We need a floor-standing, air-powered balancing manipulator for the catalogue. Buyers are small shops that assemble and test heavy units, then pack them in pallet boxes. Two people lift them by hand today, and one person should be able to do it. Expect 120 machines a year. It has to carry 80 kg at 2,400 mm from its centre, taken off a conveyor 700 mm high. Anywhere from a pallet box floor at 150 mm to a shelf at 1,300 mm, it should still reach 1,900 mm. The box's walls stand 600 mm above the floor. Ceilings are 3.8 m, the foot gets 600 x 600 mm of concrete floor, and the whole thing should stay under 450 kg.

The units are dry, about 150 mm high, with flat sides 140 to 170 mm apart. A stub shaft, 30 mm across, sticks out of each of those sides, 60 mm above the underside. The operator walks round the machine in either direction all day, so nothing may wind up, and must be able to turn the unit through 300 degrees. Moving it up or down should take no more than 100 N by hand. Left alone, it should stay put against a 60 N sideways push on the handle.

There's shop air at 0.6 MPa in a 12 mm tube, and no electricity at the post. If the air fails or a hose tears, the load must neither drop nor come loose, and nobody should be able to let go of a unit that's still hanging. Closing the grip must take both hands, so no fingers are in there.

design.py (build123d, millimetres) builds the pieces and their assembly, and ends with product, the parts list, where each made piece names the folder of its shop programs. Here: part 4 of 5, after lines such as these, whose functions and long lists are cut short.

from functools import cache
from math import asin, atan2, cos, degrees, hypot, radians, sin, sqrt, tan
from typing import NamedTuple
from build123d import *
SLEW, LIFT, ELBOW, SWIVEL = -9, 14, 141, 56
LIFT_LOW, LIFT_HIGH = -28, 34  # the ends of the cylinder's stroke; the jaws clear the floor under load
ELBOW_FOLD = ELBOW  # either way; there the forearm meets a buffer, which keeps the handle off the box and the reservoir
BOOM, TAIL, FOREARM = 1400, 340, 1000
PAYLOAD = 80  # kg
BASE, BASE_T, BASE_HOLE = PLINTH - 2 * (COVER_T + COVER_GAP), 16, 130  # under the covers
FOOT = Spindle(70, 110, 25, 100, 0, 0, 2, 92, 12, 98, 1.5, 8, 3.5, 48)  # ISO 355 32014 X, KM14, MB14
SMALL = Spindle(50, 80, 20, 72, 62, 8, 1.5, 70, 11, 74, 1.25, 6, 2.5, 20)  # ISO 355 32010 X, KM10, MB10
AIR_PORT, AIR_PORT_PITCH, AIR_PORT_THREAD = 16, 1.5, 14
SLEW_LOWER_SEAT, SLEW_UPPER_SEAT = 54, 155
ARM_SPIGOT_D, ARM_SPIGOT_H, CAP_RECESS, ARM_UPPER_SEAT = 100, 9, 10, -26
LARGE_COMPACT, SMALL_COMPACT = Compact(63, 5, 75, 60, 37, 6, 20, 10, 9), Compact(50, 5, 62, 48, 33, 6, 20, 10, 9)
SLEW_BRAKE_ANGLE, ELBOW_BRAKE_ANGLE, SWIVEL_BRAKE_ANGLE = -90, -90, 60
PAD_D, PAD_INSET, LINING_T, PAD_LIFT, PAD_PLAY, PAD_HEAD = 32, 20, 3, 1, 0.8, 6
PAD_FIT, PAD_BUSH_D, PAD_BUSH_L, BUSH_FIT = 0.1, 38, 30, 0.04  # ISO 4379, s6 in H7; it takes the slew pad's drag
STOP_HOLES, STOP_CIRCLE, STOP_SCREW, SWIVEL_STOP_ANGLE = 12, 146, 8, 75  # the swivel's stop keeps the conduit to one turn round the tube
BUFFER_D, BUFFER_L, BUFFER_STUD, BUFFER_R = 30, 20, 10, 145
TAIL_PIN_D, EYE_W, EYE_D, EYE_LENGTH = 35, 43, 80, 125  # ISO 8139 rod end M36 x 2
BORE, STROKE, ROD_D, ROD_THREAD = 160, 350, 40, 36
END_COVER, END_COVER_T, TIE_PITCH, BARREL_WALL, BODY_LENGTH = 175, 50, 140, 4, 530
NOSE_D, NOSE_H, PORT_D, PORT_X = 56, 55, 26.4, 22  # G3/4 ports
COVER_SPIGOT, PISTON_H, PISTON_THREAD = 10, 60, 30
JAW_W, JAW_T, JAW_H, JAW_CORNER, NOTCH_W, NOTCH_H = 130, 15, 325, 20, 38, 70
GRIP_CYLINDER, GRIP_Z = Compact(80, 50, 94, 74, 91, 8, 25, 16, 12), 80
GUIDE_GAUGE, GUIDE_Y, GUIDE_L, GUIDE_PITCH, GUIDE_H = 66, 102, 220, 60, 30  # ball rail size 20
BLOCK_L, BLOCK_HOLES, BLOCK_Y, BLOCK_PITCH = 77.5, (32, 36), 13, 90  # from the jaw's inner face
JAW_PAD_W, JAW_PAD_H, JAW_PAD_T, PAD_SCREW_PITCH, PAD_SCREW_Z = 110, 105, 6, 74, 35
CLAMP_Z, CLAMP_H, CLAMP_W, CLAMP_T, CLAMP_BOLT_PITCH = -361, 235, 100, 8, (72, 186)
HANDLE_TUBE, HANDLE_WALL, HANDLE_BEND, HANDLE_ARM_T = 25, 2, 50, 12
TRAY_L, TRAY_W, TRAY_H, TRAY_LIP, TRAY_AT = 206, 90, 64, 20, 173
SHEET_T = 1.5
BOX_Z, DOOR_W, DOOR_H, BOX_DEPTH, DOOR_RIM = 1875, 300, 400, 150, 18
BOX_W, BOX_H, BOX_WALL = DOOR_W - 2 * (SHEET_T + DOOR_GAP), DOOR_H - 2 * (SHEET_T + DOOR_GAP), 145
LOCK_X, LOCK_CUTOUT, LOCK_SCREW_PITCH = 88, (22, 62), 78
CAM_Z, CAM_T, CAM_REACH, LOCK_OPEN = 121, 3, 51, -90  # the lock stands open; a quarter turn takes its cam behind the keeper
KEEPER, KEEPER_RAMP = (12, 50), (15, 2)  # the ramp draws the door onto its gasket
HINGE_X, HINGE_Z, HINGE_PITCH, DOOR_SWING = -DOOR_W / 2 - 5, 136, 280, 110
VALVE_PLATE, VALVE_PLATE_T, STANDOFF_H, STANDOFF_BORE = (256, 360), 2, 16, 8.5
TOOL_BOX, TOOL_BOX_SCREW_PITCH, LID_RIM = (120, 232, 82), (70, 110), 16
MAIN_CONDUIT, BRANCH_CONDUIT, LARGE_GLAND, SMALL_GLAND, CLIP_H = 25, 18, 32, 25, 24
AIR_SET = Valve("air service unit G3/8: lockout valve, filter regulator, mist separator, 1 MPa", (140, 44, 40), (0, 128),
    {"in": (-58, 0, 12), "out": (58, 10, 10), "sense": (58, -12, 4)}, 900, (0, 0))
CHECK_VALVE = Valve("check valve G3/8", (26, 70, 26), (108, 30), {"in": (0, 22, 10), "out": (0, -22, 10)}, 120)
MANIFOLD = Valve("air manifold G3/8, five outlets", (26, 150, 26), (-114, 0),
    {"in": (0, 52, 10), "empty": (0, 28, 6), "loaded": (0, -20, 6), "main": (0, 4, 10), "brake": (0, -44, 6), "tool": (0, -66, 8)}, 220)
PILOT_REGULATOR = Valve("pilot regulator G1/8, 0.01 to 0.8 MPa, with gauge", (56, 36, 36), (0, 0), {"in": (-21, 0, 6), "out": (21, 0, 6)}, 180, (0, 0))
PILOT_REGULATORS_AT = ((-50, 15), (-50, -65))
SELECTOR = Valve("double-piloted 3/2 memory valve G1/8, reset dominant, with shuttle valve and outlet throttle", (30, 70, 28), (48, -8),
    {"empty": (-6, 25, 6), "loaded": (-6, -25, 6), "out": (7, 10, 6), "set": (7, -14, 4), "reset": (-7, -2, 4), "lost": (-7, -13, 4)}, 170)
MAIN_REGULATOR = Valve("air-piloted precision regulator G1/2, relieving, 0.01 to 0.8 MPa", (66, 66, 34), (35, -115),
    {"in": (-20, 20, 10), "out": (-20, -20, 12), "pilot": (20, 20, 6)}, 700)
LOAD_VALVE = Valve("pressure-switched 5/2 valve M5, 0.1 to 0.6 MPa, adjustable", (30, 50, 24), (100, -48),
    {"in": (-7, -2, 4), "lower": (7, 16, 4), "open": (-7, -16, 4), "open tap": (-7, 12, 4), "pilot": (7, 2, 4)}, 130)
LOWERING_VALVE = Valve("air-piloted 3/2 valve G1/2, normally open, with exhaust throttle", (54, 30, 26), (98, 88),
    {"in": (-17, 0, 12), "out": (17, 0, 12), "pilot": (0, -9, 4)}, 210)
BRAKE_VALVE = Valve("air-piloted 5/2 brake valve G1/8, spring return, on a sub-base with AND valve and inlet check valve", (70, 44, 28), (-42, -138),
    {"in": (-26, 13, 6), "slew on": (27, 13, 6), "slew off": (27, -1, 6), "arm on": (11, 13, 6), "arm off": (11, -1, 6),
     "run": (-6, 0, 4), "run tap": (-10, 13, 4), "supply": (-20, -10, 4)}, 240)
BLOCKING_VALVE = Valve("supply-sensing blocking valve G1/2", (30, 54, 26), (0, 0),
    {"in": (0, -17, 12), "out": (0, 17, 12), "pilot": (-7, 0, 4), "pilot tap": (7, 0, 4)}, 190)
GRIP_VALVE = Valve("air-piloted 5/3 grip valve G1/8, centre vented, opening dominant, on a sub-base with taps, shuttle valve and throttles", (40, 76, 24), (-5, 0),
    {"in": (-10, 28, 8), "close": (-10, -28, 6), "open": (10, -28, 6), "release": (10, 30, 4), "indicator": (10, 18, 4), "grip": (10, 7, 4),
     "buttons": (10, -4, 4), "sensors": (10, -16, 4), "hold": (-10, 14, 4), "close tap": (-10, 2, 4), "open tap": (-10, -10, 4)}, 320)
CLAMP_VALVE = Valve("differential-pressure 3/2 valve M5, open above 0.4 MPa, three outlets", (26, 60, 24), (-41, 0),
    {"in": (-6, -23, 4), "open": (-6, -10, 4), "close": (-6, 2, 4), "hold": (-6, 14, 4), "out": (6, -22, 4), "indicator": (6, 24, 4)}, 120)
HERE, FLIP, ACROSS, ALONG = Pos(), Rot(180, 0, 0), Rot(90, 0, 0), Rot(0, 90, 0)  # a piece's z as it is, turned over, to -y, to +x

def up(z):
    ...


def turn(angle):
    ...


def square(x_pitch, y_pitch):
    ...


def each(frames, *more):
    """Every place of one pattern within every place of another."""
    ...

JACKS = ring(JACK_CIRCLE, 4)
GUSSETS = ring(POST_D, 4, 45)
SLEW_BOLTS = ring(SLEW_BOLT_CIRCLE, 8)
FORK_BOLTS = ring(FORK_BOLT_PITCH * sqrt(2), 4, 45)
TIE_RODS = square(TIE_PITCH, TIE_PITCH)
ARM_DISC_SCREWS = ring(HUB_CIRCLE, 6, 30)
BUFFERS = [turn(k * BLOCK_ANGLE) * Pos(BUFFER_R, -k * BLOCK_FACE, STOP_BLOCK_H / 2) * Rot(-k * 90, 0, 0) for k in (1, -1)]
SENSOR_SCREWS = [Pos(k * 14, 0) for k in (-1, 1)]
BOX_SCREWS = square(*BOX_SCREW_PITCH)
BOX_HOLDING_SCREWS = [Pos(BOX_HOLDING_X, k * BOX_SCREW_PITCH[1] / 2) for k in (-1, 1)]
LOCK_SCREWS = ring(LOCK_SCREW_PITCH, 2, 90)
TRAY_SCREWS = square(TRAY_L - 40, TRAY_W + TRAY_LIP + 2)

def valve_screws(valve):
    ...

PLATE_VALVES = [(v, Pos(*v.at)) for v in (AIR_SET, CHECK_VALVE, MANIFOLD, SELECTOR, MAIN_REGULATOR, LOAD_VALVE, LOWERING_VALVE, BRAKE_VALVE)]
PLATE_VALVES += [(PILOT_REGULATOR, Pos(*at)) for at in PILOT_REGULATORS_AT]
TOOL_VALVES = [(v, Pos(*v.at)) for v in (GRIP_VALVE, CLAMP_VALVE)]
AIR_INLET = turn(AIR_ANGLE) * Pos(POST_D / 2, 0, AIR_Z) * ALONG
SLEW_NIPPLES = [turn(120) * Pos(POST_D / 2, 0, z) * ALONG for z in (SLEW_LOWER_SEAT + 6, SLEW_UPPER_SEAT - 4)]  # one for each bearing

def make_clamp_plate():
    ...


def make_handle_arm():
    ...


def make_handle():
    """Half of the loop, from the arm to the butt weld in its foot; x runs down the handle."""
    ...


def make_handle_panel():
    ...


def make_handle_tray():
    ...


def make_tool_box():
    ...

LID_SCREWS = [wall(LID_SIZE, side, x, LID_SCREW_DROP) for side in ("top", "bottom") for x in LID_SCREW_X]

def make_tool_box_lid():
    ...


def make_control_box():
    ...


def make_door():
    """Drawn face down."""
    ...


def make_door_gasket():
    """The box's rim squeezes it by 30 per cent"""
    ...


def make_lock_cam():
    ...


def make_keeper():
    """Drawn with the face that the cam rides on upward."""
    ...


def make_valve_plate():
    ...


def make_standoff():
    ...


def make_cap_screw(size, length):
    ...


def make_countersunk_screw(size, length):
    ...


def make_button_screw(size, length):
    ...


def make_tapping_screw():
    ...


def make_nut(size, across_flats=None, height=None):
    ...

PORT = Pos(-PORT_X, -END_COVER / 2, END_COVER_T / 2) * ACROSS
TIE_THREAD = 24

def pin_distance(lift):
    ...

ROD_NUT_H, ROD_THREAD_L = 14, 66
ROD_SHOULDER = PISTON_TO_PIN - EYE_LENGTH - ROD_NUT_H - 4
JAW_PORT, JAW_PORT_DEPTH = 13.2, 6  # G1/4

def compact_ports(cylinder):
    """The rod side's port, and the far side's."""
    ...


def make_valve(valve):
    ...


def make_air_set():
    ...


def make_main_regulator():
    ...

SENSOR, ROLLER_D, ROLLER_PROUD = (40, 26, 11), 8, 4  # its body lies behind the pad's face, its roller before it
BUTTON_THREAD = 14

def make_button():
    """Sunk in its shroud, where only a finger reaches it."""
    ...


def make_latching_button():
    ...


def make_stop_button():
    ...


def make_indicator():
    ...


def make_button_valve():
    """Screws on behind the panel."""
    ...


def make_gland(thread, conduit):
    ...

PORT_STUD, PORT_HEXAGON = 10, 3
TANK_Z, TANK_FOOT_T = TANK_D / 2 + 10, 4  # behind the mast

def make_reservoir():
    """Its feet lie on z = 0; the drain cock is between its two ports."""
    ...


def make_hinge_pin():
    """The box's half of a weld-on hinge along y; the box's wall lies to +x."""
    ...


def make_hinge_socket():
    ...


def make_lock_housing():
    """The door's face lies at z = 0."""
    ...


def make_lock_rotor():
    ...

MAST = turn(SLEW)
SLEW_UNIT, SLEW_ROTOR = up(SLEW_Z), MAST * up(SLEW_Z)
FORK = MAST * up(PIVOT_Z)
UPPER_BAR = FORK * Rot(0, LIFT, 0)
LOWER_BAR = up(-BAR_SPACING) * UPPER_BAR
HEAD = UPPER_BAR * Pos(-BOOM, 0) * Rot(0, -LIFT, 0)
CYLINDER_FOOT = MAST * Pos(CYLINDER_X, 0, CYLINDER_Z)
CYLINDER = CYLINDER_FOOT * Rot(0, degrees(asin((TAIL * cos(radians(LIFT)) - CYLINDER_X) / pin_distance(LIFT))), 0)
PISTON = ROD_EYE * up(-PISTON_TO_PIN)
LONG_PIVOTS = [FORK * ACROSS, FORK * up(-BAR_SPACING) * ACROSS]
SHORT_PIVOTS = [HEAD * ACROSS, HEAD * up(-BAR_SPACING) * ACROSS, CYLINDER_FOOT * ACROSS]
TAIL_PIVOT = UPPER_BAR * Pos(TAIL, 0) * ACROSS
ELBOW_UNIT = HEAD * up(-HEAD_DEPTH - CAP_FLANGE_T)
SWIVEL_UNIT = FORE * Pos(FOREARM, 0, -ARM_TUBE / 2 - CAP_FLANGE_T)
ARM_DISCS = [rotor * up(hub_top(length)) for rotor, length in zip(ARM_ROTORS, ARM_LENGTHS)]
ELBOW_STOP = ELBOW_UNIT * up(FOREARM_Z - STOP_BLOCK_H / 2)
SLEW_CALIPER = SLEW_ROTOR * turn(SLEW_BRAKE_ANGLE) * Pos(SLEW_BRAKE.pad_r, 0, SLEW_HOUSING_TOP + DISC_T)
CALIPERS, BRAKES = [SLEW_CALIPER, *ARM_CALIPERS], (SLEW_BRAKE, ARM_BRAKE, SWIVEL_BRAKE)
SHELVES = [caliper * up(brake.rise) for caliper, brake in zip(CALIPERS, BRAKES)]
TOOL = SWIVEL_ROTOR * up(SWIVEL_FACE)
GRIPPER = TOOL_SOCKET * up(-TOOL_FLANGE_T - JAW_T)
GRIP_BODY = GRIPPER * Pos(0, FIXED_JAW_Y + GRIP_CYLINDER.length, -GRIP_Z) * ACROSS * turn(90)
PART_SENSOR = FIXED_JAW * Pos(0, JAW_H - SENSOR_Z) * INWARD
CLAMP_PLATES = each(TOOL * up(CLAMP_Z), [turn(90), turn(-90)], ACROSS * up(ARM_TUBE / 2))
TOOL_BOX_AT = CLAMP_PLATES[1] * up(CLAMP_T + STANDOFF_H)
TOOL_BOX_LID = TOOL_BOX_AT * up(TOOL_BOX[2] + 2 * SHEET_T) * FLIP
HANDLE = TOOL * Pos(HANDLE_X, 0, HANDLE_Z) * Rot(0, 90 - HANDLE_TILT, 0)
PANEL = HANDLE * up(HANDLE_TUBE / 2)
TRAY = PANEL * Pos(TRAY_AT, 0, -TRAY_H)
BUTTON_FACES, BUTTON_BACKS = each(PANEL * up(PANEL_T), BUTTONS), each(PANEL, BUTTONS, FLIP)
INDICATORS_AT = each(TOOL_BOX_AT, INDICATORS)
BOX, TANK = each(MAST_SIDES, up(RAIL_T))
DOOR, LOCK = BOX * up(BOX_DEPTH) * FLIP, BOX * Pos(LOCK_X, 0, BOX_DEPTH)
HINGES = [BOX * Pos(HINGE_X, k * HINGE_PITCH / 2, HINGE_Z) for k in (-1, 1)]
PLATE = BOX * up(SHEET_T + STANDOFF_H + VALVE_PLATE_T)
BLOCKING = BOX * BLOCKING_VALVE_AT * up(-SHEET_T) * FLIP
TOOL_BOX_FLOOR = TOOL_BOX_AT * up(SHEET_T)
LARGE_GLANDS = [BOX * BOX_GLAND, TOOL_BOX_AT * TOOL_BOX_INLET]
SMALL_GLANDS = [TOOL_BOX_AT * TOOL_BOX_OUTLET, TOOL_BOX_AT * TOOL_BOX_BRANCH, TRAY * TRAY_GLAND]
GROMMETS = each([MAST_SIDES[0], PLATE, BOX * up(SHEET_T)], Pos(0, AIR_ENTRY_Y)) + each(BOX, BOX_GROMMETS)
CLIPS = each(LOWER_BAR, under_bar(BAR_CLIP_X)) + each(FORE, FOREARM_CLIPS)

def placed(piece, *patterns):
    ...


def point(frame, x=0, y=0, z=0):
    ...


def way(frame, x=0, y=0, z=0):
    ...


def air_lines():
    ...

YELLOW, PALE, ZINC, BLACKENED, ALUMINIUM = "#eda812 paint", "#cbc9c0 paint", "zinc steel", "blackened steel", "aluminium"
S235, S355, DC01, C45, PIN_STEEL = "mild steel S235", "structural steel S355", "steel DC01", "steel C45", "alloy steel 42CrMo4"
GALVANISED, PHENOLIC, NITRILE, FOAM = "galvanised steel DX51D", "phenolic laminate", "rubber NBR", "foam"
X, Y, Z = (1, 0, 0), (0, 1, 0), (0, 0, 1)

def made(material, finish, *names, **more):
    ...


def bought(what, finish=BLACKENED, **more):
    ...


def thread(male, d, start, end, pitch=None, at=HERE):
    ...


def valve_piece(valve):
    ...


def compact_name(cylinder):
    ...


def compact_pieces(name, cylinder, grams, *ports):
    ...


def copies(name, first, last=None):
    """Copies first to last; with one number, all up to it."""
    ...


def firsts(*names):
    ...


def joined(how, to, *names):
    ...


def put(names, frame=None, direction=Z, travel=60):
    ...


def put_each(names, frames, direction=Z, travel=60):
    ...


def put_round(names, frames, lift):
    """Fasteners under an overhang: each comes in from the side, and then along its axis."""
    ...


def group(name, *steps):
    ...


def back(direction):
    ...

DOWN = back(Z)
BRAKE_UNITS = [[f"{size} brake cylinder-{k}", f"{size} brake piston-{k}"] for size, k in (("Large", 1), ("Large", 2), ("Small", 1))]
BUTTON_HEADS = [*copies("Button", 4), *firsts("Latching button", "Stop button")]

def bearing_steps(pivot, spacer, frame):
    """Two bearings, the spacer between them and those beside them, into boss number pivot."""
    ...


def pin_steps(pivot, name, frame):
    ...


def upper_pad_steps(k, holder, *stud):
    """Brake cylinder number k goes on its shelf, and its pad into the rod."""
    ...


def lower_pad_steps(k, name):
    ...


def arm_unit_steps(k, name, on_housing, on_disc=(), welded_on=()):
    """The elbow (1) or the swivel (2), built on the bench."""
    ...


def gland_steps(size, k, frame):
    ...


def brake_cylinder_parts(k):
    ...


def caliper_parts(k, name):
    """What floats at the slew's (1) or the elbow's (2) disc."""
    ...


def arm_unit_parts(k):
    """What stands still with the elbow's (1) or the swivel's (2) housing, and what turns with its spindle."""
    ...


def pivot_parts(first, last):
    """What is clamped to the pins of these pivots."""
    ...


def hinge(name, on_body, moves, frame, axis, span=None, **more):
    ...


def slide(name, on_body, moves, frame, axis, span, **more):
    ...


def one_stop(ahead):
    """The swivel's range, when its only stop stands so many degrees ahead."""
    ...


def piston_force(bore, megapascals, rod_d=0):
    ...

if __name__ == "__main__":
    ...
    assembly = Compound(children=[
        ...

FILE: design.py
        *placed(make_countersunk_screw(4, 16), PART_SENSOR * up(SENSOR[2]), SENSOR_SCREWS),  # Sensor screw

        *placed(make_clamp_plate(), CLAMP_PLATES),  # Clamp plate
        *placed(make_cap_screw(8, 90), CLAMP_PLATES[0] * up(CLAMP_T), square(*CLAMP_BOLT_PITCH)),  # Clamp bolt
        *placed(make_nut(8), CLAMP_PLATES[1] * up(CLAMP_T), square(*CLAMP_BOLT_PITCH)),  # Clamp nut
        TOOL * Pos(0, HANDLE_ARM_T / 2) * ACROSS * make_handle_arm(),  # Handle arm-1
        *placed(make_handle(), HANDLE, [HERE, FLIP]),  # Handle
        PANEL * make_handle_panel(),  # Handle panel-1
        TRAY * make_handle_tray(),  # Handle tray-1
        *placed(make_button_screw(4, 6), TRAY * up(TRAY_H - SHEET_T) * FLIP, TRAY_SCREWS),  # Tray screw
        *placed(make_button(), BUTTON_FACES[:4]),  # Button
        BUTTON_FACES[4] * make_latching_button(),  # Latching button-1
        BUTTON_FACES[5] * make_stop_button(),  # Stop button-1
        *placed(make_button_valve(), BUTTON_BACKS),  # Button valve
        *placed(make_standoff(), each(BOX * up(SHEET_T), BOX_SCREWS) + each(TOOL_BOX_AT * up(-STANDOFF_H), square(*TOOL_BOX_SCREW_PITCH))),  # Standoff
        TOOL_BOX_AT * make_tool_box(),  # Tool box-1
        *placed(make_cap_screw(8, 25), TOOL_BOX_AT * up(SHEET_T), square(*TOOL_BOX_SCREW_PITCH)),  # Tool box screw
        TOOL_BOX_LID * make_tool_box_lid(),  # Tool box lid-1
        *placed(make_tapping_screw(), TOOL_BOX_LID, LID_SCREWS),  # Lid screw
        TOOL_BOX_FLOOR * Pos(*GRIP_VALVE.at) * make_valve(GRIP_VALVE),  # Grip valve-1
        TOOL_BOX_FLOOR * Pos(*CLAMP_VALVE.at) * make_valve(CLAMP_VALVE),  # Clamp valve-1
        *placed(make_indicator(), INDICATORS_AT),  # Indicator
        *placed(make_nut(22, 27, 5), INDICATORS_AT, up(-SHEET_T) * FLIP),  # Indicator nut
        *placed(make_gland(LARGE_GLAND, MAIN_CONDUIT), LARGE_GLANDS),  # Large gland
        *placed(make_nut(LARGE_GLAND, 38, 6), LARGE_GLANDS, up(-SHEET_T) * FLIP),  # Large gland nut
        *placed(make_gland(SMALL_GLAND, BRANCH_CONDUIT), SMALL_GLANDS),  # Small gland
        *placed(make_nut(SMALL_GLAND, 30, 6), SMALL_GLANDS, up(-SHEET_T) * FLIP),  # Small gland nut

        BOX * make_control_box(),  # Control box-1
        PLATE * up(-VALVE_PLATE_T) * make_valve_plate(),  # Valve plate-1
        *placed(make_cap_screw(8, 30), PLATE, BOX_SCREWS),  # Box screw
        *placed(make_cap_screw(8, 12), BOX * up(SHEET_T), BOX_HOLDING_SCREWS),  # Box holding screw
        PLATE * Pos(*AIR_SET.at) * make_air_set(),  # Air service unit-1
        PLATE * Pos(*CHECK_VALVE.at) * make_valve(CHECK_VALVE),  # Check valve-1
        PLATE * Pos(*MANIFOLD.at) * make_valve(MANIFOLD),  # Manifold-1
        PLATE * Pos(*SELECTOR.at) * make_valve(SELECTOR),  # Selector valve-1
        PLATE * Pos(*MAIN_REGULATOR.at) * make_main_regulator(),  # Main regulator-1
        PLATE * Pos(*LOAD_VALVE.at) * make_valve(LOAD_VALVE),  # Load valve-1
        PLATE * Pos(*LOWERING_VALVE.at) * make_valve(LOWERING_VALVE),  # Lowering valve-1
        PLATE * Pos(*BRAKE_VALVE.at) * make_valve(BRAKE_VALVE),  # Brake valve-1
        *placed(make_valve(PILOT_REGULATOR), PLATE, [Pos(*at) for at in PILOT_REGULATORS_AT]),  # Pilot regulator
        BLOCKING * make_valve(BLOCKING_VALVE),  # Blocking valve-1
        *placed(make_button_screw(5, 10), [p for valve, at in PLATE_VALVES for p in each(PLATE * at * up(-VALVE_PLATE_T), valve_screws(valve), FLIP)]),  # Valve screw
        *placed(make_button_screw(5, 10), BLOCKING * up(-SHEET_T), valve_screws(BLOCKING_VALVE), FLIP),  # Valve screw
        *placed(make_button_screw(5, 10), [p for valve, at in TOOL_VALVES for p in each(TOOL_BOX_AT * at, valve_screws(valve), FLIP)]),  # Valve screw
        DOOR * make_door(),  # Door-1
        DOOR * up(SHEET_T) * make_door_gasket(),  # Door gasket-1
        *placed(make_hinge_pin(), HINGES),  # Hinge pin
        *placed(make_hinge_socket(), HINGES),  # Hinge socket
        LOCK * make_lock_housing(),  # Lock housing-1
        LOCK * make_lock_rotor(),  # Lock rotor-1
        *placed(make_button_screw(4, 6), LOCK * up(-SHEET_T) * FLIP, LOCK_SCREWS),  # Lock screw
        BOX * Pos(LOCK_X, 0, CAM_Z) * turn(LOCK_OPEN) * make_lock_cam(),  # Lock cam-1
        BOX * Pos(LOCK_X, 0, CAM_Z) * FLIP * make_button_screw(6, 10),  # Cam screw-1
        BOX * Pos(BOX_W / 2 - SHEET_T - KEEPER[0] / 2, 0, CAM_Z + 2 * CAM_T + 0.05) * FLIP * make_keeper(),  # Keeper-1
        TANK * make_reservoir(),  # Reservoir-1
        *placed(make_cap_screw(8, 16), TANK * up(TANK_FOOT_T), BOX_SCREWS),  # Reservoir screw
    ])

    lift_cylinder = f"low-friction tie-rod air cylinder ISO 15552 {BORE} x {STROKE}, 1 MPa"
    cylinder_case = firsts("Cylinder cap", "Cylinder barrel", "Cylinder head", "Rod bush", "Rod seal") + copies("Tie rod", 4)
    cylinder_rod = firsts("Piston", "Guide ring", "Piston rod") + copies("Piston seal", 2)
    plate_valves = firsts("Air service unit", "Check valve", "Manifold", "Selector valve", "Main regulator", "Load valve", "Lowering valve", "Brake valve")
    plate_valves += copies("Pilot regulator", 2)
    pad_holders = firsts("Slew pad holder", "Arm pad holder", "Swivel pad holder") + copies("Pad screw", 2)
    (elbow_still, elbow_turning), (swivel_still, swivel_turning) = arm_unit_parts(1), arm_unit_parts(2)
    swivel_range = one_stop(SWIVEL_BRAKE_ANGLE - SWIVEL - SWIVEL_STOP_ANGLE)
    elbow_range = [-ELBOW_FOLD - ELBOW, ELBOW_FOLD - ELBOW]
    stroke_range = [round(pin_distance(lift) - pin_distance(LIFT), 1) for lift in (LIFT_HIGH, LIFT_LOW)]
    grip_point = point(GRIPPER, 0, 0, PAD_SCREW_Z - JAW_H)
    stud_thread = [thread(True, AIR_PORT, 0, -PORT_STUD, AIR_PORT_PITCH)]
    button_thread = [thread(True, 22, 0, -BUTTON_THREAD, 1)]
    port_thread = dict(pitch=1.814)  # ISO 228 G3/4
    jaw_port_thread = dict(pitch=1.337)  # ISO 228 G1/4
    cover_threads = [*(thread(False, 16, 0, END_COVER_T, at=p) for p in TIE_RODS), thread(False, PORT_D, 0, -16, at=PORT, **port_thread)]
    tie_threads = [thread(True, 16, z, z + END_COVER_T - TIE_THREAD) for z in (0, BODY_LENGTH - END_COVER_T - TIE_THREAD)]

    product = {
        "name": "Pneumatic balancing manipulator",
        "yearly": 120,
        "pieces": {
            **made(S235, YELLOW, "Base plate", threads=[thread(False, 16, 0, BASE_T, at=p) for p in JACKS]),
            **made(S235, YELLOW, "Gusset", "Slew flange", "Mast foot", "Mast plate", "Bracket shelf", "Bracket web", "Bracket lug", "Box rail", "Fork plate", "Fork cheek",
                   "Fork top", "Clevis plate", "Clevis ear", "Head cheek", "Head web", "Cap flange", "Housing flange", "Forearm pad", "End cap", "Drop flange",
                   "Tool flange", "Gripper top", "Fixed jaw", "Sliding jaw", "Carriage", "Frame rib", "Jaw rib", "Clamp plate", "Handle arm", "Handle", "Handle panel",
                   "Elbow brake shelf", "Swivel brake shelf", "Elbow anvil", "Slew anvil", "Stop block", "Pin cap", "Tail spacer", "Head spacer", "Crush sleeve"),
            **made(S355, YELLOW, "Column", "Mast tube", "Slew housing", "Elbow housing", "Swivel housing", "Upper bar", "Lower bar", "Long boss", "Short boss",
                "Tail plate", "Forearm", "Drop tube", "Socket", "Plinth cover", "Slew brake shelf", "Caliper plate", "Stop shelf", "Stop post"),
            **made(S355, ZINC, "Slew disc", "Arm disc"),
            **made(DC01, YELLOW, "Handle tray"),
            **made(DC01, PALE, "Control box", "Door", "Keeper", "Tool box", "Tool box lid"),
            **made(C45, YELLOW, "Slew spindle", "Elbow spindle", "Swivel spindle"),
            **made(PIN_STEEL, BLACKENED, "Long pin", "Short pin", "Tail pin"),
            **made(S235, ZINC, "Slew cap", "Pad plate", "Lock cam", "Slew pad holder", "Arm pad holder", "Swivel pad holder", "Pad screw", "Rod sleeve", "Standoff"),
            **made(S235, BLACKENED, "Long spacer", "Short spacer", "Side spacer", "Eye spacer"),
            **made(GALVANISED, ZINC, "Valve plate"),
            **made(PHENOLIC, "dark brown plastic", "Lining"),
            **made(NITRILE, "black rubber", "Jaw pad"),
            **made(FOAM, "black rubber", "Door gasket"),
            "Anchor": bought("ROD M20x50", ZINC),
            "Anchor washer": bought("ISO7089 M20", ZINC),
            "Anchor nut": bought("ISO4032 M20", ZINC),
            "Levelling jack": bought("ISO4017 M16x50", ZINC),
            "Jack nut": bought("ISO4032 M16", ZINC),
            "Cover screw": bought("ISO7380 M6x12", YELLOW),
            "Column bolt": bought("ISO4762 M16x60"),
            "Column nut": bought("ISO4032 M16"),
            "Slew disc screw": bought("ISO10642 M8x20"),
            "Slew cap screw": bought("ISO4762 M5x12"),
            "Slew hub screw": bought("ISO4762 M10x45"),
            "Brake cylinder screw": bought("ISO10642 M6x25"),
            "Anvil screw": bought("ISO4762 M8x25"),
            "Pad stud": bought("ISO4026 M10x20"),
            "Pad nut": bought("ISO4035 M10"),
            "Fork dowel": bought("ISO2338 10x24", "steel"),
            "Fork bolt": bought("ISO4762 M12x55"),
            "Fork nut": bought("ISO4032 M12"),
            "Fork screw": bought("ISO4762 M10x30", YELLOW),
            "Tail screw": bought("ISO7380 M10x25", YELLOW),
            "Head screw": bought("ISO7380 M10x25", YELLOW),
            "Cap screw": bought("ISO10642 M8x20", ZINC),
            "Clip screw": bought("ISO7380 M5x10"),
            "Clevis screw": bought("ISO4762 M16x40"),
            "Arm flange screw": bought("ISO4762 M10x25"),
            "Elbow disc screw": bought("ISO10642 M8x20"),
            "Swivel disc screw": bought("ISO10642 M8x35"),
            "Disc nut": bought("ISO4032 M8"),
            "Arm stop": bought("ISO4762 M8x8"),
            "Forearm screw": bought("ISO4762 M10x35"),
            "Drop flange screw": bought("ISO4762 M10x25"),
            "Cross bolt": bought("ISO4762 M10x90"),
            "Cross nut": bought("ISO4032 M10"),
            "Pinch screw": bought("ISO4026 M8x10"),
            "Tool screw": bought("ISO4762 M10x25"),
            "Tool dowel": bought("ISO2338 8x20", "steel"),
            "Rail screw": bought("ISO4762 M5x20"),
            "Block screw": bought("ISO4762 M5x16"),
            "Grip cylinder screw": bought("ISO10642 M8x30", YELLOW),
            "Rod washer": bought("ISO7089 M16"),
            "Rod screw": bought("ISO4762 M16x90"),
            "Jaw pad screw": bought("ISO10642 M5x20"),
            "Sensor screw": bought("ISO10642 M4x16"),
            "Clamp bolt": bought("ISO4762 M8x90"),
            "Clamp nut": bought("ISO4032 M8"),
            "Tray screw": bought("ISO7380 M4x6"),
            "Tool box screw": bought("ISO4762 M8x25"),
            "Lid screw": bought("TAPPING 4.2x9.5", ZINC),
            "Box screw": bought("ISO4762 M8x30"),
            "Box holding screw": bought("ISO4762 M8x12"),
            "Valve screw": bought("ISO7380 M5x10"),
            "Lock screw": bought("ISO7380 M4x6", ZINC),
            "Cam screw": bought("ISO7380 M6x10", ZINC),
            "Reservoir screw": bought("ISO4762 M8x16"),
            "Slew bearing cup": bought("tapered roller bearing 32016 X", "steel", grams=400),
            "Slew bearing cone": bought("tapered roller bearing 32016 X", "steel", grams=870),
            "Slew foot bearing cup": bought("tapered roller bearing 32014 X", "steel", grams=260),
            "Slew foot bearing cone": bought("tapered roller bearing 32014 X", "steel", grams=580),
            "Arm bearing cup": bought("tapered roller bearing 32010 X", "steel", grams=120),
            "Arm bearing cone": bought("tapered roller bearing 32010 X", "steel", grams=250),
            "Pivot bearing outer": bought("tapered roller bearing 30206", "steel", grams=80),
            "Pivot bearing inner": bought("tapered roller bearing 30206", "steel", grams=150),
            "Slew seal": bought("shaft seal DIN 3760 95 x 125 x 12", "black rubber", material=NITRILE, grams=70),
            "Arm seal": bought("shaft seal DIN 3760 62 x 80 x 8", "black rubber", material=NITRILE, grams=25),
            "Slew locknut": bought("bearing locknut KM14", "steel", grams=250, threads=[thread(False, FOOT.d, 0, FOOT.nut_h, FOOT.pitch)]),
            "Arm locknut": bought("bearing locknut KM10", "steel", grams=140, threads=[thread(False, SMALL.d, 0, SMALL.nut_h, SMALL.pitch)]),
            "Slew tab washer": bought("tab washer MB14", "steel", grams=33),
            "Arm tab washer": bought("tab washer MB10", "steel", grams=16),
            "Grease nipple": bought("grease nipple DIN 71412 M6", ZINC, grams=3, threads=[thread(True, 6, 0, -5)]),
            "Rotary seal": bought("rotary rod seal 75 x 86 x 4.2", "black rubber", material=NITRILE, grams=8),
            "Inlet elbow": bought("swivelling push-in elbow M16 x 1.5, 12 mm, with thread sealant", ZINC, grams=55, threads=stud_thread),
            "Spindle fitting": bought("push-in fitting M16 x 1.5, 12 mm, with thread sealant", ZINC, grams=25, threads=stud_thread),
            "Cylinder cap": bought(lift_cylinder, ALUMINIUM, material=ALUMINIUM, grams=3300, threads=cover_threads),
            "Cylinder head": bought(lift_cylinder, ALUMINIUM, material=ALUMINIUM, grams=3500, threads=cover_threads),
            "Cylinder barrel": bought(lift_cylinder, ALUMINIUM, material=ALUMINIUM, grams=2400),
            "Tie rod": bought(lift_cylinder, ZINC, grams=700, threads=tie_threads),
            "Rod bush": bought(lift_cylinder, "bronze", material="bronze", grams=170),
            "Rod seal": bought(lift_cylinder, "black rubber", material=NITRILE, grams=6),
            "Piston": bought(lift_cylinder, ALUMINIUM, material=ALUMINIUM, grams=1900, threads=[thread(False, PISTON_THREAD, 0, PISTON_H, 2)]),
            "Piston seal": bought(lift_cylinder, "black rubber", material=NITRILE, grams=30),
            "Guide ring": bought(lift_cylinder, "white plastic", material="acetal (POM)", grams=30),
            "Piston rod": bought(lift_cylinder, "chrome", grams=5700,
                threads=[thread(True, PISTON_THREAD, 0, PISTON_H, 2), thread(True, ROD_THREAD, ROD_SHOULDER, ROD_SHOULDER + ROD_THREAD_L, 2)]),
            "Rod nut": bought("piston rod nut M36 x 2", ZINC, grams=170, threads=[thread(False, ROD_THREAD, 0, ROD_NUT_H, 2)]),
            "Rod end": bought("spherical rod end ISO 8139 M36 x 2", ZINC, grams=1300, threads=[thread(False, ROD_THREAD, 0, -56, 2, Pos(0, -EYE_LENGTH) * ACROSS)]),
            "Rod end ball": bought("spherical rod end ISO 8139 M36 x 2", "chrome", grams=370),
            "Holding valve": bought("port-mounted air-piloted 2/2 valve G3/4, normally shut, with two-way flow fuse, cylinder tap and manual exhaust", ZINC, grams=320,
                threads=[thread(True, PORT_D, 0, -13, **port_thread)]),
            "Silencer": bought("elbow with silencer G3/4", "black plastic", grams=180, threads=[thread(True, PORT_D, 0, -13, **port_thread)]),
            **compact_pieces("Large brake", LARGE_COMPACT, 520),
            **compact_pieces("Small brake", SMALL_COMPACT, 340),
            "Buffer": bought(f"polyurethane buffer {BUFFER_D} x {BUFFER_L}, 80 Shore A, M8 stud", "black rubber", grams=30, threads=[thread(True, 8, 0, -BUFFER_STUD)]),
            "Pad bush": bought(f"plain bush ISO 4379 {PAD_D} x {PAD_BUSH_D} x {PAD_BUSH_L}", "bronze", material="bronze", grams=100),
            **compact_pieces("Grip", GRIP_CYLINDER, 1700, thread(False, JAW_PORT, 0, -JAW_PORT_DEPTH, at=compact_ports(GRIP_CYLINDER)[0], **jaw_port_thread)),

            "Stroke sensor": bought(compact_name(GRIP_CYLINDER), "black plastic", grams=20),
            "Jaw check valve": bought("port-mounted pilot-operated check valve G1/4, 6 mm, with manual exhaust", ZINC, grams=60,
                threads=[thread(True, JAW_PORT, 0, 1 - JAW_PORT_DEPTH, **jaw_port_thread)]),
            "Guide rail": bought("linear ball guide, size 20", "steel", grams=490),
            "Guide block": bought("linear ball guide, size 20", "steel", grams=300,
                threads=[thread(False, 5, GUIDE_H, GUIDE_H - 8, at=p) for p in square(*BLOCK_HOLES)]),
            "Air service unit": valve_piece(AIR_SET),
            "Check valve": valve_piece(CHECK_VALVE),
            "Manifold": valve_piece(MANIFOLD),
            "Pilot regulator": valve_piece(PILOT_REGULATOR),
            "Selector valve": valve_piece(SELECTOR),
            "Main regulator": valve_piece(MAIN_REGULATOR),
            "Load valve": valve_piece(LOAD_VALVE),
            "Lowering valve": valve_piece(LOWERING_VALVE),
            "Brake valve": valve_piece(BRAKE_VALVE),
            "Blocking valve": valve_piece(BLOCKING_VALVE),
            "Grip valve": valve_piece(GRIP_VALVE),
            "Clamp valve": valve_piece(CLAMP_VALVE),
            "Part sensor": bought("roller-lever 3/2 air valve, 4 mm, switching at 2 of 5 mm", ALUMINIUM, grams=40),
            "Button": bought("shrouded push-button head 22 mm", "black plastic", grams=20, threads=button_thread),
            "Latching button": bought("push-on push-off button head 22 mm", "black plastic", grams=25, threads=button_thread),
            "Stop button": bought("mushroom stop button head 22 mm, turn to release", "red plastic", grams=40, threads=button_thread),
            "Indicator": bought("air pressure indicator 22 mm", "black plastic", grams=20, threads=button_thread),
            "Indicator nut": bought("panel nut M22 x 1", "black plastic", material="PA6", grams=2, threads=[thread(False, 22, 0, 5, 1)]),
            "Button valve": bought("3/2 air valve M5 for a 22 mm button", "dark grey plastic", grams=35, threads=[thread(False, 22, 0, 14, 1)]),
            "Reservoir": bought("air reservoir 5 l, 1 MPa, with feet and drain cock", YELLOW, grams=3400),
            "Air coupling": bought("quick coupling plug for 12 mm tube", ZINC, grams=60),
            "Large gland": bought("conduit gland M32", "black plastic", material="PA6", grams=25, threads=[thread(True, LARGE_GLAND, 0, -11, 1.5)]),
            "Large gland nut": bought("gland locknut M32", "black plastic", material="PA6", grams=5, threads=[thread(False, LARGE_GLAND, 0, 6, 1.5)]),
            "Small gland": bought("conduit gland M25", "black plastic", material="PA6", grams=16, threads=[thread(True, SMALL_GLAND, 0, -11, 1.5)]),
            "Small gland nut": bought("gland locknut M25", "black plastic", material="PA6", grams=3, threads=[thread(False, SMALL_GLAND, 0, 6, 1.5)]),
            "Grommet": bought("push-in grommet 20 x 14", "black rubber", material=NITRILE, grams=3),
            "Conduit clip": bought("conduit clip 25", "black plastic", material="PA6", grams=10),
            "Cable tie": bought("cable tie 7 x 600", "black plastic", material="PA6", grams=6),
            "Hinge pin": bought("weld-on lift-off hinge 8 x 60", PALE, material=S235, grams=50),
            "Hinge socket": bought("weld-on lift-off hinge 8 x 60", PALE, material=S235, grams=12),
            "Lock housing": bought("flush quarter-turn cabinet lock", "chrome", material="zinc", grams=150, threads=[thread(False, 4, 0, 6, at=p) for p in LOCK_SCREWS]),
            "Lock rotor": bought("flush quarter-turn cabinet lock", "chrome", material="zinc", grams=50,
                threads=[thread(False, 6, CAM_Z - BOX_DEPTH, CAM_Z - BOX_DEPTH + 12)]),
        },
        "bodies": {
            "base": ["Base plate-1"],
            "mast": [
                *firsts("Slew spindle", "Slew bearing cone", "Slew foot bearing cone", "Slew tab washer", "Slew locknut", "Slew brake shelf", "Pad bush",
                    "Spindle fitting", "Mast foot", "Mast tube", "Mast plate", "Bracket shelf", "Fork plate", "Fork top"),
                *firsts("Control box", "Valve plate", "Blocking valve", "Keeper", "Reservoir", "Large gland", "Large gland nut"), *plate_valves,
                "Short pin-3", "Short spacer-3", *pivot_parts(1, 2), *pivot_parts(5, 5),
                *(copy for name, count in (
                    ("Slew hub screw", 12), ("Bracket web", 2), ("Bracket lug", 2), ("Box rail", 4), ("Grommet", 8),
                    ("Fork dowel", 2), ("Fork bolt", 4), ("Fork nut", 4), ("Fork cheek", 2), ("Fork screw", 6), ("Long pin", 2), ("Long spacer", 2),
                    ("Standoff", 4), ("Box screw", 4), ("Box holding screw", 2), ("Valve screw", 22), ("Hinge pin", 2), ("Reservoir screw", 4)) for copy in copies(name, count))],
            "upper bar": [
                *firsts("Upper bar", "Long boss", "Short boss", "Tail spacer", "Tail pin", "Rod end ball"), *copies("Tail plate", 2), *copies("Tail screw", 2),
                *copies("Eye spacer", 2),
                *copies("Pivot bearing outer", 2), *copies("Pivot bearing outer", 5, 6), *copies("Pin cap", 11, 12), *copies("Cap screw", 11, 12)],
            "lower bar": ["Lower bar-1", "Long boss-2", "Short boss-2", *copies("Pivot bearing outer", 3, 4), *copies("Pivot bearing outer", 7, 8),
                *copies("Conduit clip", 3), *copies("Clip screw", 3)],
            "cylinder": [*cylinder_case, *firsts("Clevis plate", "Holding valve", "Silencer"), "Short boss-3", *copies("Clevis ear", 2), *copies("Clevis screw", 4),
                *copies("Pivot bearing outer", 9, 10)],
            "piston": [*cylinder_rod, *firsts("Rod nut", "Rod end")],
            "head": [
                *copies("Head cheek", 2), *firsts("Head web", "Elbow housing", "Elbow brake shelf"), *copies("Head spacer", 2), *copies("Head screw", 4),
                *firsts("Stop shelf", "Stop post", "Stop block"), *copies("Buffer", 2),
                *copies("Short pin", 2), *copies("Short spacer", 2), *pivot_parts(3, 4), *elbow_still],
            "forearm": [
                *firsts("Forearm", "Forearm pad", "Elbow spindle", "Swivel housing", "Swivel brake shelf"), "Arm stop-2", *brake_cylinder_parts(3),
                *copies("End cap", 2), *copies("Forearm screw", 4), *copies("Elbow disc screw", 6),
                *copies("Conduit clip", 4, 6), *copies("Clip screw", 4, 6), *elbow_turning, *swivel_still],
            "tool": [
                *firsts("Drop tube", "Drop flange", "Swivel spindle", "Arm stop", "Socket", "Tool flange", "Gripper top", "Fixed jaw", "Grip cylinder",
                    "Jaw check valve", "Stroke sensor", "Pad plate", "Jaw pad", "Part sensor"),
                *firsts("Handle arm", "Handle panel", "Handle tray", "Tool box", "Tool box lid", "Grip valve", "Clamp valve"), *BUTTON_HEADS, *swivel_turning,
                "Large gland-2", "Large gland nut-2", *copies("Standoff", 5, 8), *copies("Valve screw", 23, 26),
                *(copy for name, count in (
                    ("Swivel disc screw", 6), ("Disc nut", 6), ("Drop flange screw", 6), ("Crush sleeve", 2), ("Cross bolt", 2), ("Cross nut", 2),
                    ("Pinch screw", 4), ("Tool screw", 4), ("Tool dowel", 2), ("Frame rib", 2), ("Guide rail", 2), ("Rail screw", 8),
                    ("Grip cylinder screw", 4), ("Jaw pad screw", 2), ("Sensor screw", 2), ("Clamp plate", 2), ("Clamp bolt", 4), ("Clamp nut", 4),
                    ("Handle", 2), ("Tray screw", 4), ("Button valve", 6), ("Indicator", 2), ("Indicator nut", 2),
                    ("Tool box screw", 4), ("Lid screw", 4), ("Small gland", 3), ("Small gland nut", 3)) for copy in copies(name, count))],
            "jaw": [*firsts("Sliding jaw", "Carriage", "Grip piston", "Rod sleeve", "Rod washer", "Rod screw"), "Pad plate-2", "Jaw pad-2",
                *copies("Jaw rib", 2), *copies("Jaw pad screw", 3, 4), *copies("Guide block", 4), *copies("Block screw", 16)],
            "slew caliper": caliper_parts(1, "Slew anvil-1"),
            "elbow caliper": caliper_parts(2, "Elbow anvil-1"),
            "slew pad": firsts("Slew pad holder", "Large brake piston", "Lining"),
            "elbow pad": ["Arm pad holder-1", "Large brake piston-2", "Lining-2"],
            "swivel pad": [*firsts("Swivel pad holder", "Pad stud", "Small brake piston"), "Lining-3"],
            "door": [*firsts("Door", "Door gasket", "Lock housing"), *copies("Hinge socket", 2), *copies("Lock screw", 2)],
            "latch": firsts("Lock rotor", "Lock cam", "Cam screw"),
        },
        # Welds are MAG fillets. Column and mast are welded right through their walls into the grooves of their flanges, and the toes ground;
        # the handle's halves are butt welded, and the hinges and the keeper TIG welded.
        # Socket screws are class 10.9 or better; all screws but the jacks and pad screws get medium thread locker.
        "joins": [
            *joined("weld", "Base plate-1", "Column-1", *copies("Gusset", 4)),
            *joined("weld", "Column-1", "Slew flange-1", *copies("Gusset", 4)),
            *joined("weld", "Slew housing-1", "Slew flange-2"),
            *joined("weld", "Mast tube-1", *firsts("Mast foot", "Mast plate", "Bracket shelf"), *copies("Bracket web", 2), *copies("Box rail", 4)),
            *joined("weld", "Slew brake shelf-1", "Mast foot-1"),
            *joined("weld", "Bracket shelf-1", *copies("Bracket web", 2), *copies("Bracket lug", 2)),
            *joined("weld", "Fork plate-1", *copies("Fork cheek", 2)),
            *joined("weld", "Upper bar-1", "Long boss-1", "Short boss-1", *copies("Tail plate", 2)),
            *joined("weld", "Long boss-1", *copies("Tail plate", 2)),
            *joined("weld", "Lower bar-1", "Long boss-2", "Short boss-2"),
            *joined("weld", "Clevis plate-1", *copies("Clevis ear", 2)),
            *joined("weld", "Short boss-3", *copies("Clevis ear", 2)),
            *joined("weld", "Cap flange-1", *copies("Head cheek", 2)),
            *joined("weld", "Head web-1", *copies("Head cheek", 2)),
            *joined("weld", "Elbow housing-1", "Housing flange-1", "Elbow brake shelf-1", "Stop shelf-1"),
            *joined("weld", "Stop post-1", "Stop shelf-1", "Stop block-1"),
            *joined("weld", "Swivel housing-1", "Housing flange-2", "Swivel brake shelf-1"),
            *joined("weld", "Forearm-1", "Forearm pad-1", "Cap flange-2", *copies("End cap", 2)),
            *joined("weld", "Drop tube-1", "Drop flange-1", *copies("Crush sleeve", 2)),
            *joined("weld", "Socket-1", "Tool flange-1"),
            *joined("weld", "Gripper top-1", "Fixed jaw-1", *copies("Frame rib", 2)),
            *joined("weld", "Fixed jaw-1", *copies("Frame rib", 2)),
            *joined("weld", "Carriage-1", "Sliding jaw-1", *copies("Jaw rib", 2)),
            *joined("weld", "Sliding jaw-1", *copies("Jaw rib", 2)),
            *joined("weld", "Handle arm-1", "Clamp plate-1", *copies("Handle", 2)),
            *joined("weld", "Handle-1", "Handle-2"),
            *joined("weld", "Handle panel-1", *copies("Handle", 2)),
            *joined("weld", "Control box-1", "Keeper-1", *copies("Hinge pin", 2)),
            *joined("weld", "Door-1", *copies("Hinge socket", 2)),
            *joined("press", "Slew housing-1", *firsts("Slew seal", "Slew bearing cup", "Slew foot bearing cup")),
            *joined("press", "Elbow housing-1", "Arm seal-1", *copies("Arm bearing cup", 2)),
            *joined("press", "Swivel housing-1", "Arm seal-2", *copies("Arm bearing cup", 3, 4)),
            *(join for k, name in enumerate(copies("Long boss", 2) + copies("Short boss", 3)) for join in joined("press", name,
                *copies("Pivot bearing outer", 2 * k + 1, 2 * k + 2))),
            *joined("press", "Cylinder head-1", *firsts("Rod bush", "Rod seal")),
            *joined("press", "Slew brake shelf-1", "Pad bush-1"),
            *joined("press", "Mast plate-1", *copies("Fork dowel", 2)),
            *joined("press", "Gripper top-1", *copies("Tool dowel", 2)),
            *joined("press", "Mast tube-1", "Grommet-1"),
            *joined("press", "Valve plate-1", "Grommet-2"),
            *joined("press", "Control box-1", *copies("Grommet", 3, 8)),
            *joined("tie", "Column-1", *copies("Cable tie", 2)),
            *joined("tie", "Slew housing-1", "Cable tie-3"),
            *([lining, holder, "glue"] for lining, holder in zip(copies("Lining", 5), pad_holders)),
            *([pad, plate, "glue"] for pad, plate in zip(copies("Jaw pad", 2), copies("Pad plate", 2))),
            *joined("glue", "Door-1", "Door gasket-1"),
        ],
        # Slew, elbow and swivel are turned by hand and parked by their brakes, which stand released.
        # The slew is endless; the swivel's stop can be moved from hole to hole
        "joints": [
            hinge("slew", "base", "mast", SLEW_UNIT * up(SLEW_UPPER_SEAT), Z, holds_by="hand"),
            hinge("lift", "mast", "upper bar", FORK, Y, [LIFT_LOW - LIFT, LIFT_HIGH - LIFT]),
            hinge("lower pivot", "mast", "lower bar", LOWER_BAR, Y),
            hinge("head pivot", "upper bar", "head", HEAD, Y),
            hinge("cylinder pivot", "mast", "cylinder", CYLINDER_FOOT, Y),
            slide("stroke", "cylinder", "piston", PISTON, Z, stroke_range),
            hinge("elbow", "head", "forearm", ELBOW_UNIT * up(ARM_UPPER_SEAT), Z, elbow_range, holds_by="hand"),
            hinge("swivel", "forearm", "tool", SWIVEL_UNIT * up(ARM_UPPER_SEAT), Z, swivel_range, holds_by="hand"),
            slide("grip", "tool", "jaw", GRIP_BODY, Z, [0, GRIP_CYLINDER.stroke]),
            slide("slew float", "mast", "slew caliper", SHELVES[0], Z, [0, PAD_PLAY]),
            slide("elbow float", "head", "elbow caliper", SHELVES[1], Z, [0, PAD_PLAY]),
            slide("slew brake", "slew caliper", "slew pad", SHELVES[0], DOWN, [0, PAD_LIFT + PAD_PLAY], after={"slew float": PAD_PLAY}),
            slide("elbow brake", "elbow caliper", "elbow pad", SHELVES[1], DOWN, [0, PAD_LIFT + PAD_PLAY], after={"elbow float": PAD_PLAY}),
            slide("swivel brake", "forearm", "swivel pad", SHELVES[2], DOWN, [0, PAD_LIFT]),
            hinge("door", "mast", "door", HINGES[0], back(Y), [0, DOOR_SWING], holds_by="hand"),
            hinge("lock", "door", "latch", LOCK, Z, [0, -LOCK_OPEN]),
        ],
        "loops": [
            {"between": ["head", "lower bar"], "at": point(SHORT_PIVOTS[1]), "axis": way(MAST, *Y)},
            {"between": ["piston", "upper bar"], "at": point(TAIL_PIVOT), "axis": way(MAST, *Y)},
        ],
        "stops": [
            *({"joint": "elbow", "at": end, "between": [buffer, "Forearm-1"]} for end, buffer in zip(elbow_range, copies("Buffer", 2))),
            *({"joint": "swivel", "at": end, "between": copies("Arm stop", 2)} for end in swivel_range),
            {"joint": "lift", "at": LIFT_LOW - LIFT, "between": firsts("Piston", "Cylinder head")},
            {"joint": "lift", "at": LIFT_HIGH - LIFT, "between": firsts("Piston", "Cylinder cap")},
            {"joint": "slew float", "at": 0, "between": firsts("Caliper plate", "Slew brake shelf")},
            {"joint": "slew float", "at": PAD_PLAY, "between": ["Lining-4", "Slew disc-1"]},
            {"joint": "elbow float", "at": 0, "between": ["Caliper plate-2", "Elbow brake shelf-1"]},
            {"joint": "elbow float", "at": PAD_PLAY, "between": ["Lining-5", "Arm disc-1"]},
            {"joint": "slew brake", "at": PAD_LIFT + PAD_PLAY, "between": firsts("Lining", "Slew disc")},
            {"joint": "elbow brake", "at": PAD_LIFT + PAD_PLAY, "between": ["Lining-2", "Arm disc-1"]},
            {"joint": "swivel brake", "at": PAD_LIFT, "between": ["Lining-3", "Arm disc-2"]},
        ],
        # Rated at 0.5 MPa, peak at 0.6. The lift's cylinder only balances the weight; the hand moves it.
        # The lift has no brake: the holding valve on its port shuts the air in.
        "drives": [
            {"joint": "lift", "by": firsts("Cylinder barrel", "Piston"), "rated": round(piston_force(BORE, 0.5, ROD_D) * TAIL / 1000),
                "peak": round(piston_force(BORE, 0.6, ROD_D) * TAIL / 1000), "speed": 17},
            {"joint": "grip", "by": firsts("Grip cylinder", "Grip piston"), "rated": piston_force(GRIP_CYLINDER.bore, 0.5, GRIP_CYLINDER.rod),
                "peak": piston_force(GRIP_CYLINDER.bore, 0.6, GRIP_CYLINDER.rod), "speed": 50},
            *({"joint": f"{axis} brake", "by": unit, "rated": piston_force(brake.cylinder.bore, 0.5), "peak": piston_force(brake.cylinder.bore, 0.6), "speed": 20}
              for axis, unit, brake in zip(("slew", "elbow", "swivel"), BRAKE_UNITS, BRAKES)),
        ],
        "tools": [{"on": "Fixed jaw-1", "at": grip_point, "payload_kg": PAYLOAD}],
        "carries": [{"on": copies("Pad plate", 2), "newtons": round(PAYLOAD * 9.81)}],
        # One supply: shop air at 0.6 MPa, 12 mm tube; there is nothing electric.
        #   coupling > rotary passage in the slew unit > air service unit > check valve > reservoir > manifold
        #   balance: pilot regulators (empty 0.25, loaded 0.42 MPa) > selector > main regulator > blocking, lowering and holding valves > rod side
        #   run: stop button > brake button > brake valve and holding valve. Without it the three brakes close and the boom's air is shut in
        #   brakes: they open only on "run" with the supply sensed; their valve's inlet check valve keeps them shut as the reservoir empties
        #   grip: stop button > enable + grip buttons > grip valve > jaw check valve > rod side. The jaws close only while both are held
        #   clamped: part sensor > clamp valve, which opens once the piston bears 0.4 MPa; it holds the grip valve over, and feeds the load button
        #   load: load button > selector, which remembers it. No button and no lost tube takes the loaded pressure off
        #   release: stop button > enable + release buttons > load valve, which reads the cylinder's own pressure at the holding valve.
        #     Above 0.27 MPa the part still hangs: the lowering valve lets it down at 80 mm/s, for as long as both buttons are held.
        #     Below, it is borne: the selector goes to empty, and the grip valve and the jaw check valve open
        #   part lost: the jaws shut on nothing, and the stroke sensor sets the selector to empty
        #   burst hose, or a boom faster than 0.5 m/s: the holding valve's flow fuse shuts. A torn jaw hose: the jaw check valve holds
        #   loss of supply: the blocking valve shuts the boom's air in, and the reservoir still lets the part be lowered and released
        #   the indicators show "clamped" and air in the reservoir; for service, its drain cock and both manual exhausts let out what is shut in
        "cables": air_lines(),
        # Each weldment is welded, machined and painted before anything is fitted to it, cups are pressed in ahead of their cones,
        # and the anchors are bonded in before the base goes over them; the steps below keep these together
        "order": [
            group("column", put("Base plate-1"), put("Column-1", HERE), *put_each(copies("Gusset", 4), GUSSETS, X, 200), put("Slew flange-1", HERE)),
            put("@column"), put(copies("Anchor", 8), HERE), put(copies("Anchor washer", 8), HERE), put(copies("Anchor nut", 8), HERE),
            *(step for k in range(1, 5) for step in (group(f"jack {k}", put(f"Levelling jack-{k}"), put(f"Jack nut-{k}", HERE, DOWN)), put(f"@jack {k}", HERE))),
            {"put": ["Plinth cover-1"], "path": [[0, 0, 350], [0, -300, 0]]}, {"put": ["Plinth cover-2"], "path": [[0, 0, 350], [0, 300, 0]]},
            put(copies("Cover screw", 4), HERE, back(X)), put(copies("Cover screw", 5, 8), HERE, X),

            group("slew weldment", put("Slew housing-1"), put("Slew flange-2", HERE, DOWN)),
            group(
                "slew unit", put("@slew weldment"), put(copies("Grease nipple", 2), SLEW_NIPPLES[0]), put("Inlet elbow-1", AIR_INLET),
                put("Rotary seal-1", HERE, DOWN, 130), put("Rotary seal-2", HERE), put(firsts("Slew bearing cup", "Slew bearing cone"), HERE),
                put("Slew seal-1", HERE), put("Slew disc-1", HERE), put(copies("Slew disc screw", 6), HERE), put("Slew spindle-1", HERE, Z, 220),
                put(firsts("Slew foot bearing cup", "Slew foot bearing cone"), HERE, DOWN, 80), put("Slew tab washer-1", HERE, DOWN),
                put("Slew locknut-1", HERE, DOWN), put("Slew cap-1", HERE, DOWN), put(copies("Slew cap screw", 4), HERE, DOWN), put("Spindle fitting-1", HERE)),
            put("@slew unit", HERE), *put_round(copies("Column bolt", 8), SLEW_BOLTS, -70), *put_round(copies("Column nut", 8), SLEW_BOLTS, 25),
            group(
                "mast weldment", put("Mast tube-1"), put("Mast foot-1", HERE, DOWN), put("Mast plate-1", HERE), put("Bracket shelf-1", MAST, X),
                put(copies("Bracket web", 2), MAST, X, 340),
                put(copies("Bracket lug", 2), HERE), put(copies("Box rail", 2), BOX), put(copies("Box rail", 3, 4), TANK), put("Slew brake shelf-1", SLEW_CALIPER, X)),
            group("mast", put("@mast weldment"), put("Grommet-1", BOX), put("Pad bush-1", HERE), *upper_pad_steps(1, "Slew pad holder-1")),
            put("@mast", HERE), put(copies("Slew hub screw", 12), HERE, Z, 950), *lower_pad_steps(1, "Slew anvil-1"),
            group("fork", put("Fork plate-1"), put(copies("Fork cheek", 2), HERE)),
            put(copies("Fork dowel", 2), HERE), put("@fork", HERE), put(copies("Fork bolt", 4), HERE, Z, 70),
            *put_round(copies("Fork nut", 4), each(MAST, FORK_BOLTS), -20),

            group("lower weldment", put("Lower bar-1"), put("Long boss-2", LOWER_BAR, X), put("Short boss-2", LOWER_BAR, back(X))),
            group(
                "lower bar", put("@lower weldment"), *bearing_steps(2, "Long spacer-2", LONG_PIVOTS[1]), *bearing_steps(4, "Short spacer-2", SHORT_PIVOTS[1]),
                put(copies("Conduit clip", 3), CLIPS[0]), put(copies("Clip screw", 3), CLIPS[0])),
            put("@lower bar", MAST, back(X), 180), *pin_steps(2, "Long pin-2", LONG_PIVOTS[1]),
            group("upper weldment", put("Upper bar-1"), put("Long boss-1", UPPER_BAR, X), put("Short boss-1", UPPER_BAR, back(X)),
                put("Tail plate-1", MAST, back(Y)), put("Tail plate-2", MAST, Y)),
            group(
                "upper bar", put("@upper weldment"), *bearing_steps(1, "Long spacer-1", LONG_PIVOTS[0]), *bearing_steps(3, "Short spacer-1", SHORT_PIVOTS[0]),
                put("Tail spacer-1", UPPER_BAR), put("Tail screw-1", MAST, back(Y)), put("Tail screw-2", MAST, Y)),
            put("@upper bar", HERE, Z, 300), *pin_steps(1, "Long pin-1", LONG_PIVOTS[0]),
            put("Fork top-1", HERE), put(copies("Fork screw", 3), MAST, back(Y)), put(copies("Fork screw", 4, 6), MAST, Y),

            *arm_unit_steps(1, "Elbow", [*upper_pad_steps(2, "Arm pad holder-1"), *put_each(copies("Buffer", 2), each(ELBOW_STOP, BUFFERS), travel=40)],
                welded_on=[put("Stop shelf-1", HEAD, X), put("Stop post-1", HERE, DOWN), put("Stop block-1", HERE, DOWN)]),
            group("head weldment", put("Cap flange-1"), put(copies("Head cheek", 2), HERE), put("Head web-1", HEAD, back(X))),
            group(
                "head", put("@head weldment"), put(copies("Head spacer", 2), HEAD, X, 100), put(["Head screw-1", "Head screw-3"], HEAD, back(Y)),
                put(["Head screw-2", "Head screw-4"], HEAD, Y), put("@Elbow unit", HERE, DOWN), put(copies("Arm flange screw", 6), HERE)),
            put("@head", HEAD, back(X), 300),
            *pin_steps(3, "Short pin-1", SHORT_PIVOTS[0]), *pin_steps(4, "Short pin-2", SHORT_PIVOTS[1]),

            group("clevis weldment", put("Short boss-3"), put("Clevis ear-1", MAST, back(Y)), put("Clevis ear-2", MAST, Y), put("Clevis plate-1", CYLINDER)),
            group("clevis", put("@clevis weldment"), *bearing_steps(5, "Short spacer-3", SHORT_PIVOTS[2])),
            group(
                "cylinder", put(cylinder_case + cylinder_rod), put("@clevis", CYLINDER, DOWN), put(copies("Clevis screw", 4), CYLINDER, DOWN),
                put("Rod nut-1", CYLINDER, Z, 80),
                put(firsts("Rod end", "Rod end ball"), CYLINDER), put(firsts("Holding valve", "Silencer"), MAST, back(Y))),
            put("@cylinder", MAST, X, 260),
            *pin_steps(5, "Short pin-3", SHORT_PIVOTS[2]), put(copies("Eye spacer", 2), TAIL_PIVOT, X, 140), *pin_steps(6, "Tail pin-1", TAIL_PIVOT),

            put("Reservoir-1", TANK), put(copies("Reservoir screw", 4), TANK),
            group("box weldment", put("Control box-1"), put("Keeper-1", BOX), put(copies("Hinge pin", 2), BOX, back(X))),
            group("box", put("@box weldment"), *gland_steps("Large", 1, LARGE_GLANDS[0]), *put_each(copies("Grommet", 3, 8), GROMMETS[2:])),
            group("valve plate", put("Valve plate-1"), put(plate_valves, BOX), put(copies("Valve screw", 20), BOX, DOWN), put("Grommet-2", BOX)),
            put("@box", BOX), put(copies("Box holding screw", 2), BOX, Z, 160),
            put(copies("Standoff", 4), BOX, Z, 160), put("@valve plate", BOX, Z, 160), put(copies("Box screw", 4), BOX, Z, 170),
            put("Blocking valve-1", BOX), put(copies("Valve screw", 21, 22), BOX, X),
            group("door weldment", put("Door-1"), put(copies("Hinge socket", 2), BOX, back(X))),
            group(
                "door", put("@door weldment"), put("Door gasket-1", DOOR), put(firsts("Lock housing", "Lock rotor"), BOX), put(copies("Lock screw", 2), DOOR),
                put("Lock cam-1", DOOR), put("Cam screw-1", DOOR)),
            {"put": ["@door"], "turn": {"at": point(HINGES[0]), "axis": way(BOX, *back(Y)), "angle": DOOR_SWING}, "path": [[0, 0, 30], way(BOX, -100, 0, 100)]},

            *arm_unit_steps(2, "Swivel", [*upper_pad_steps(3, "Swivel pad holder-1", "Pad stud-1"), put("Arm stop-2", HERE, DOWN)],
                [*put_round(copies("Disc nut", 6), each(ARM_DISCS[1], ARM_DISC_SCREWS), -14), put("Arm stop-1", HERE)]),
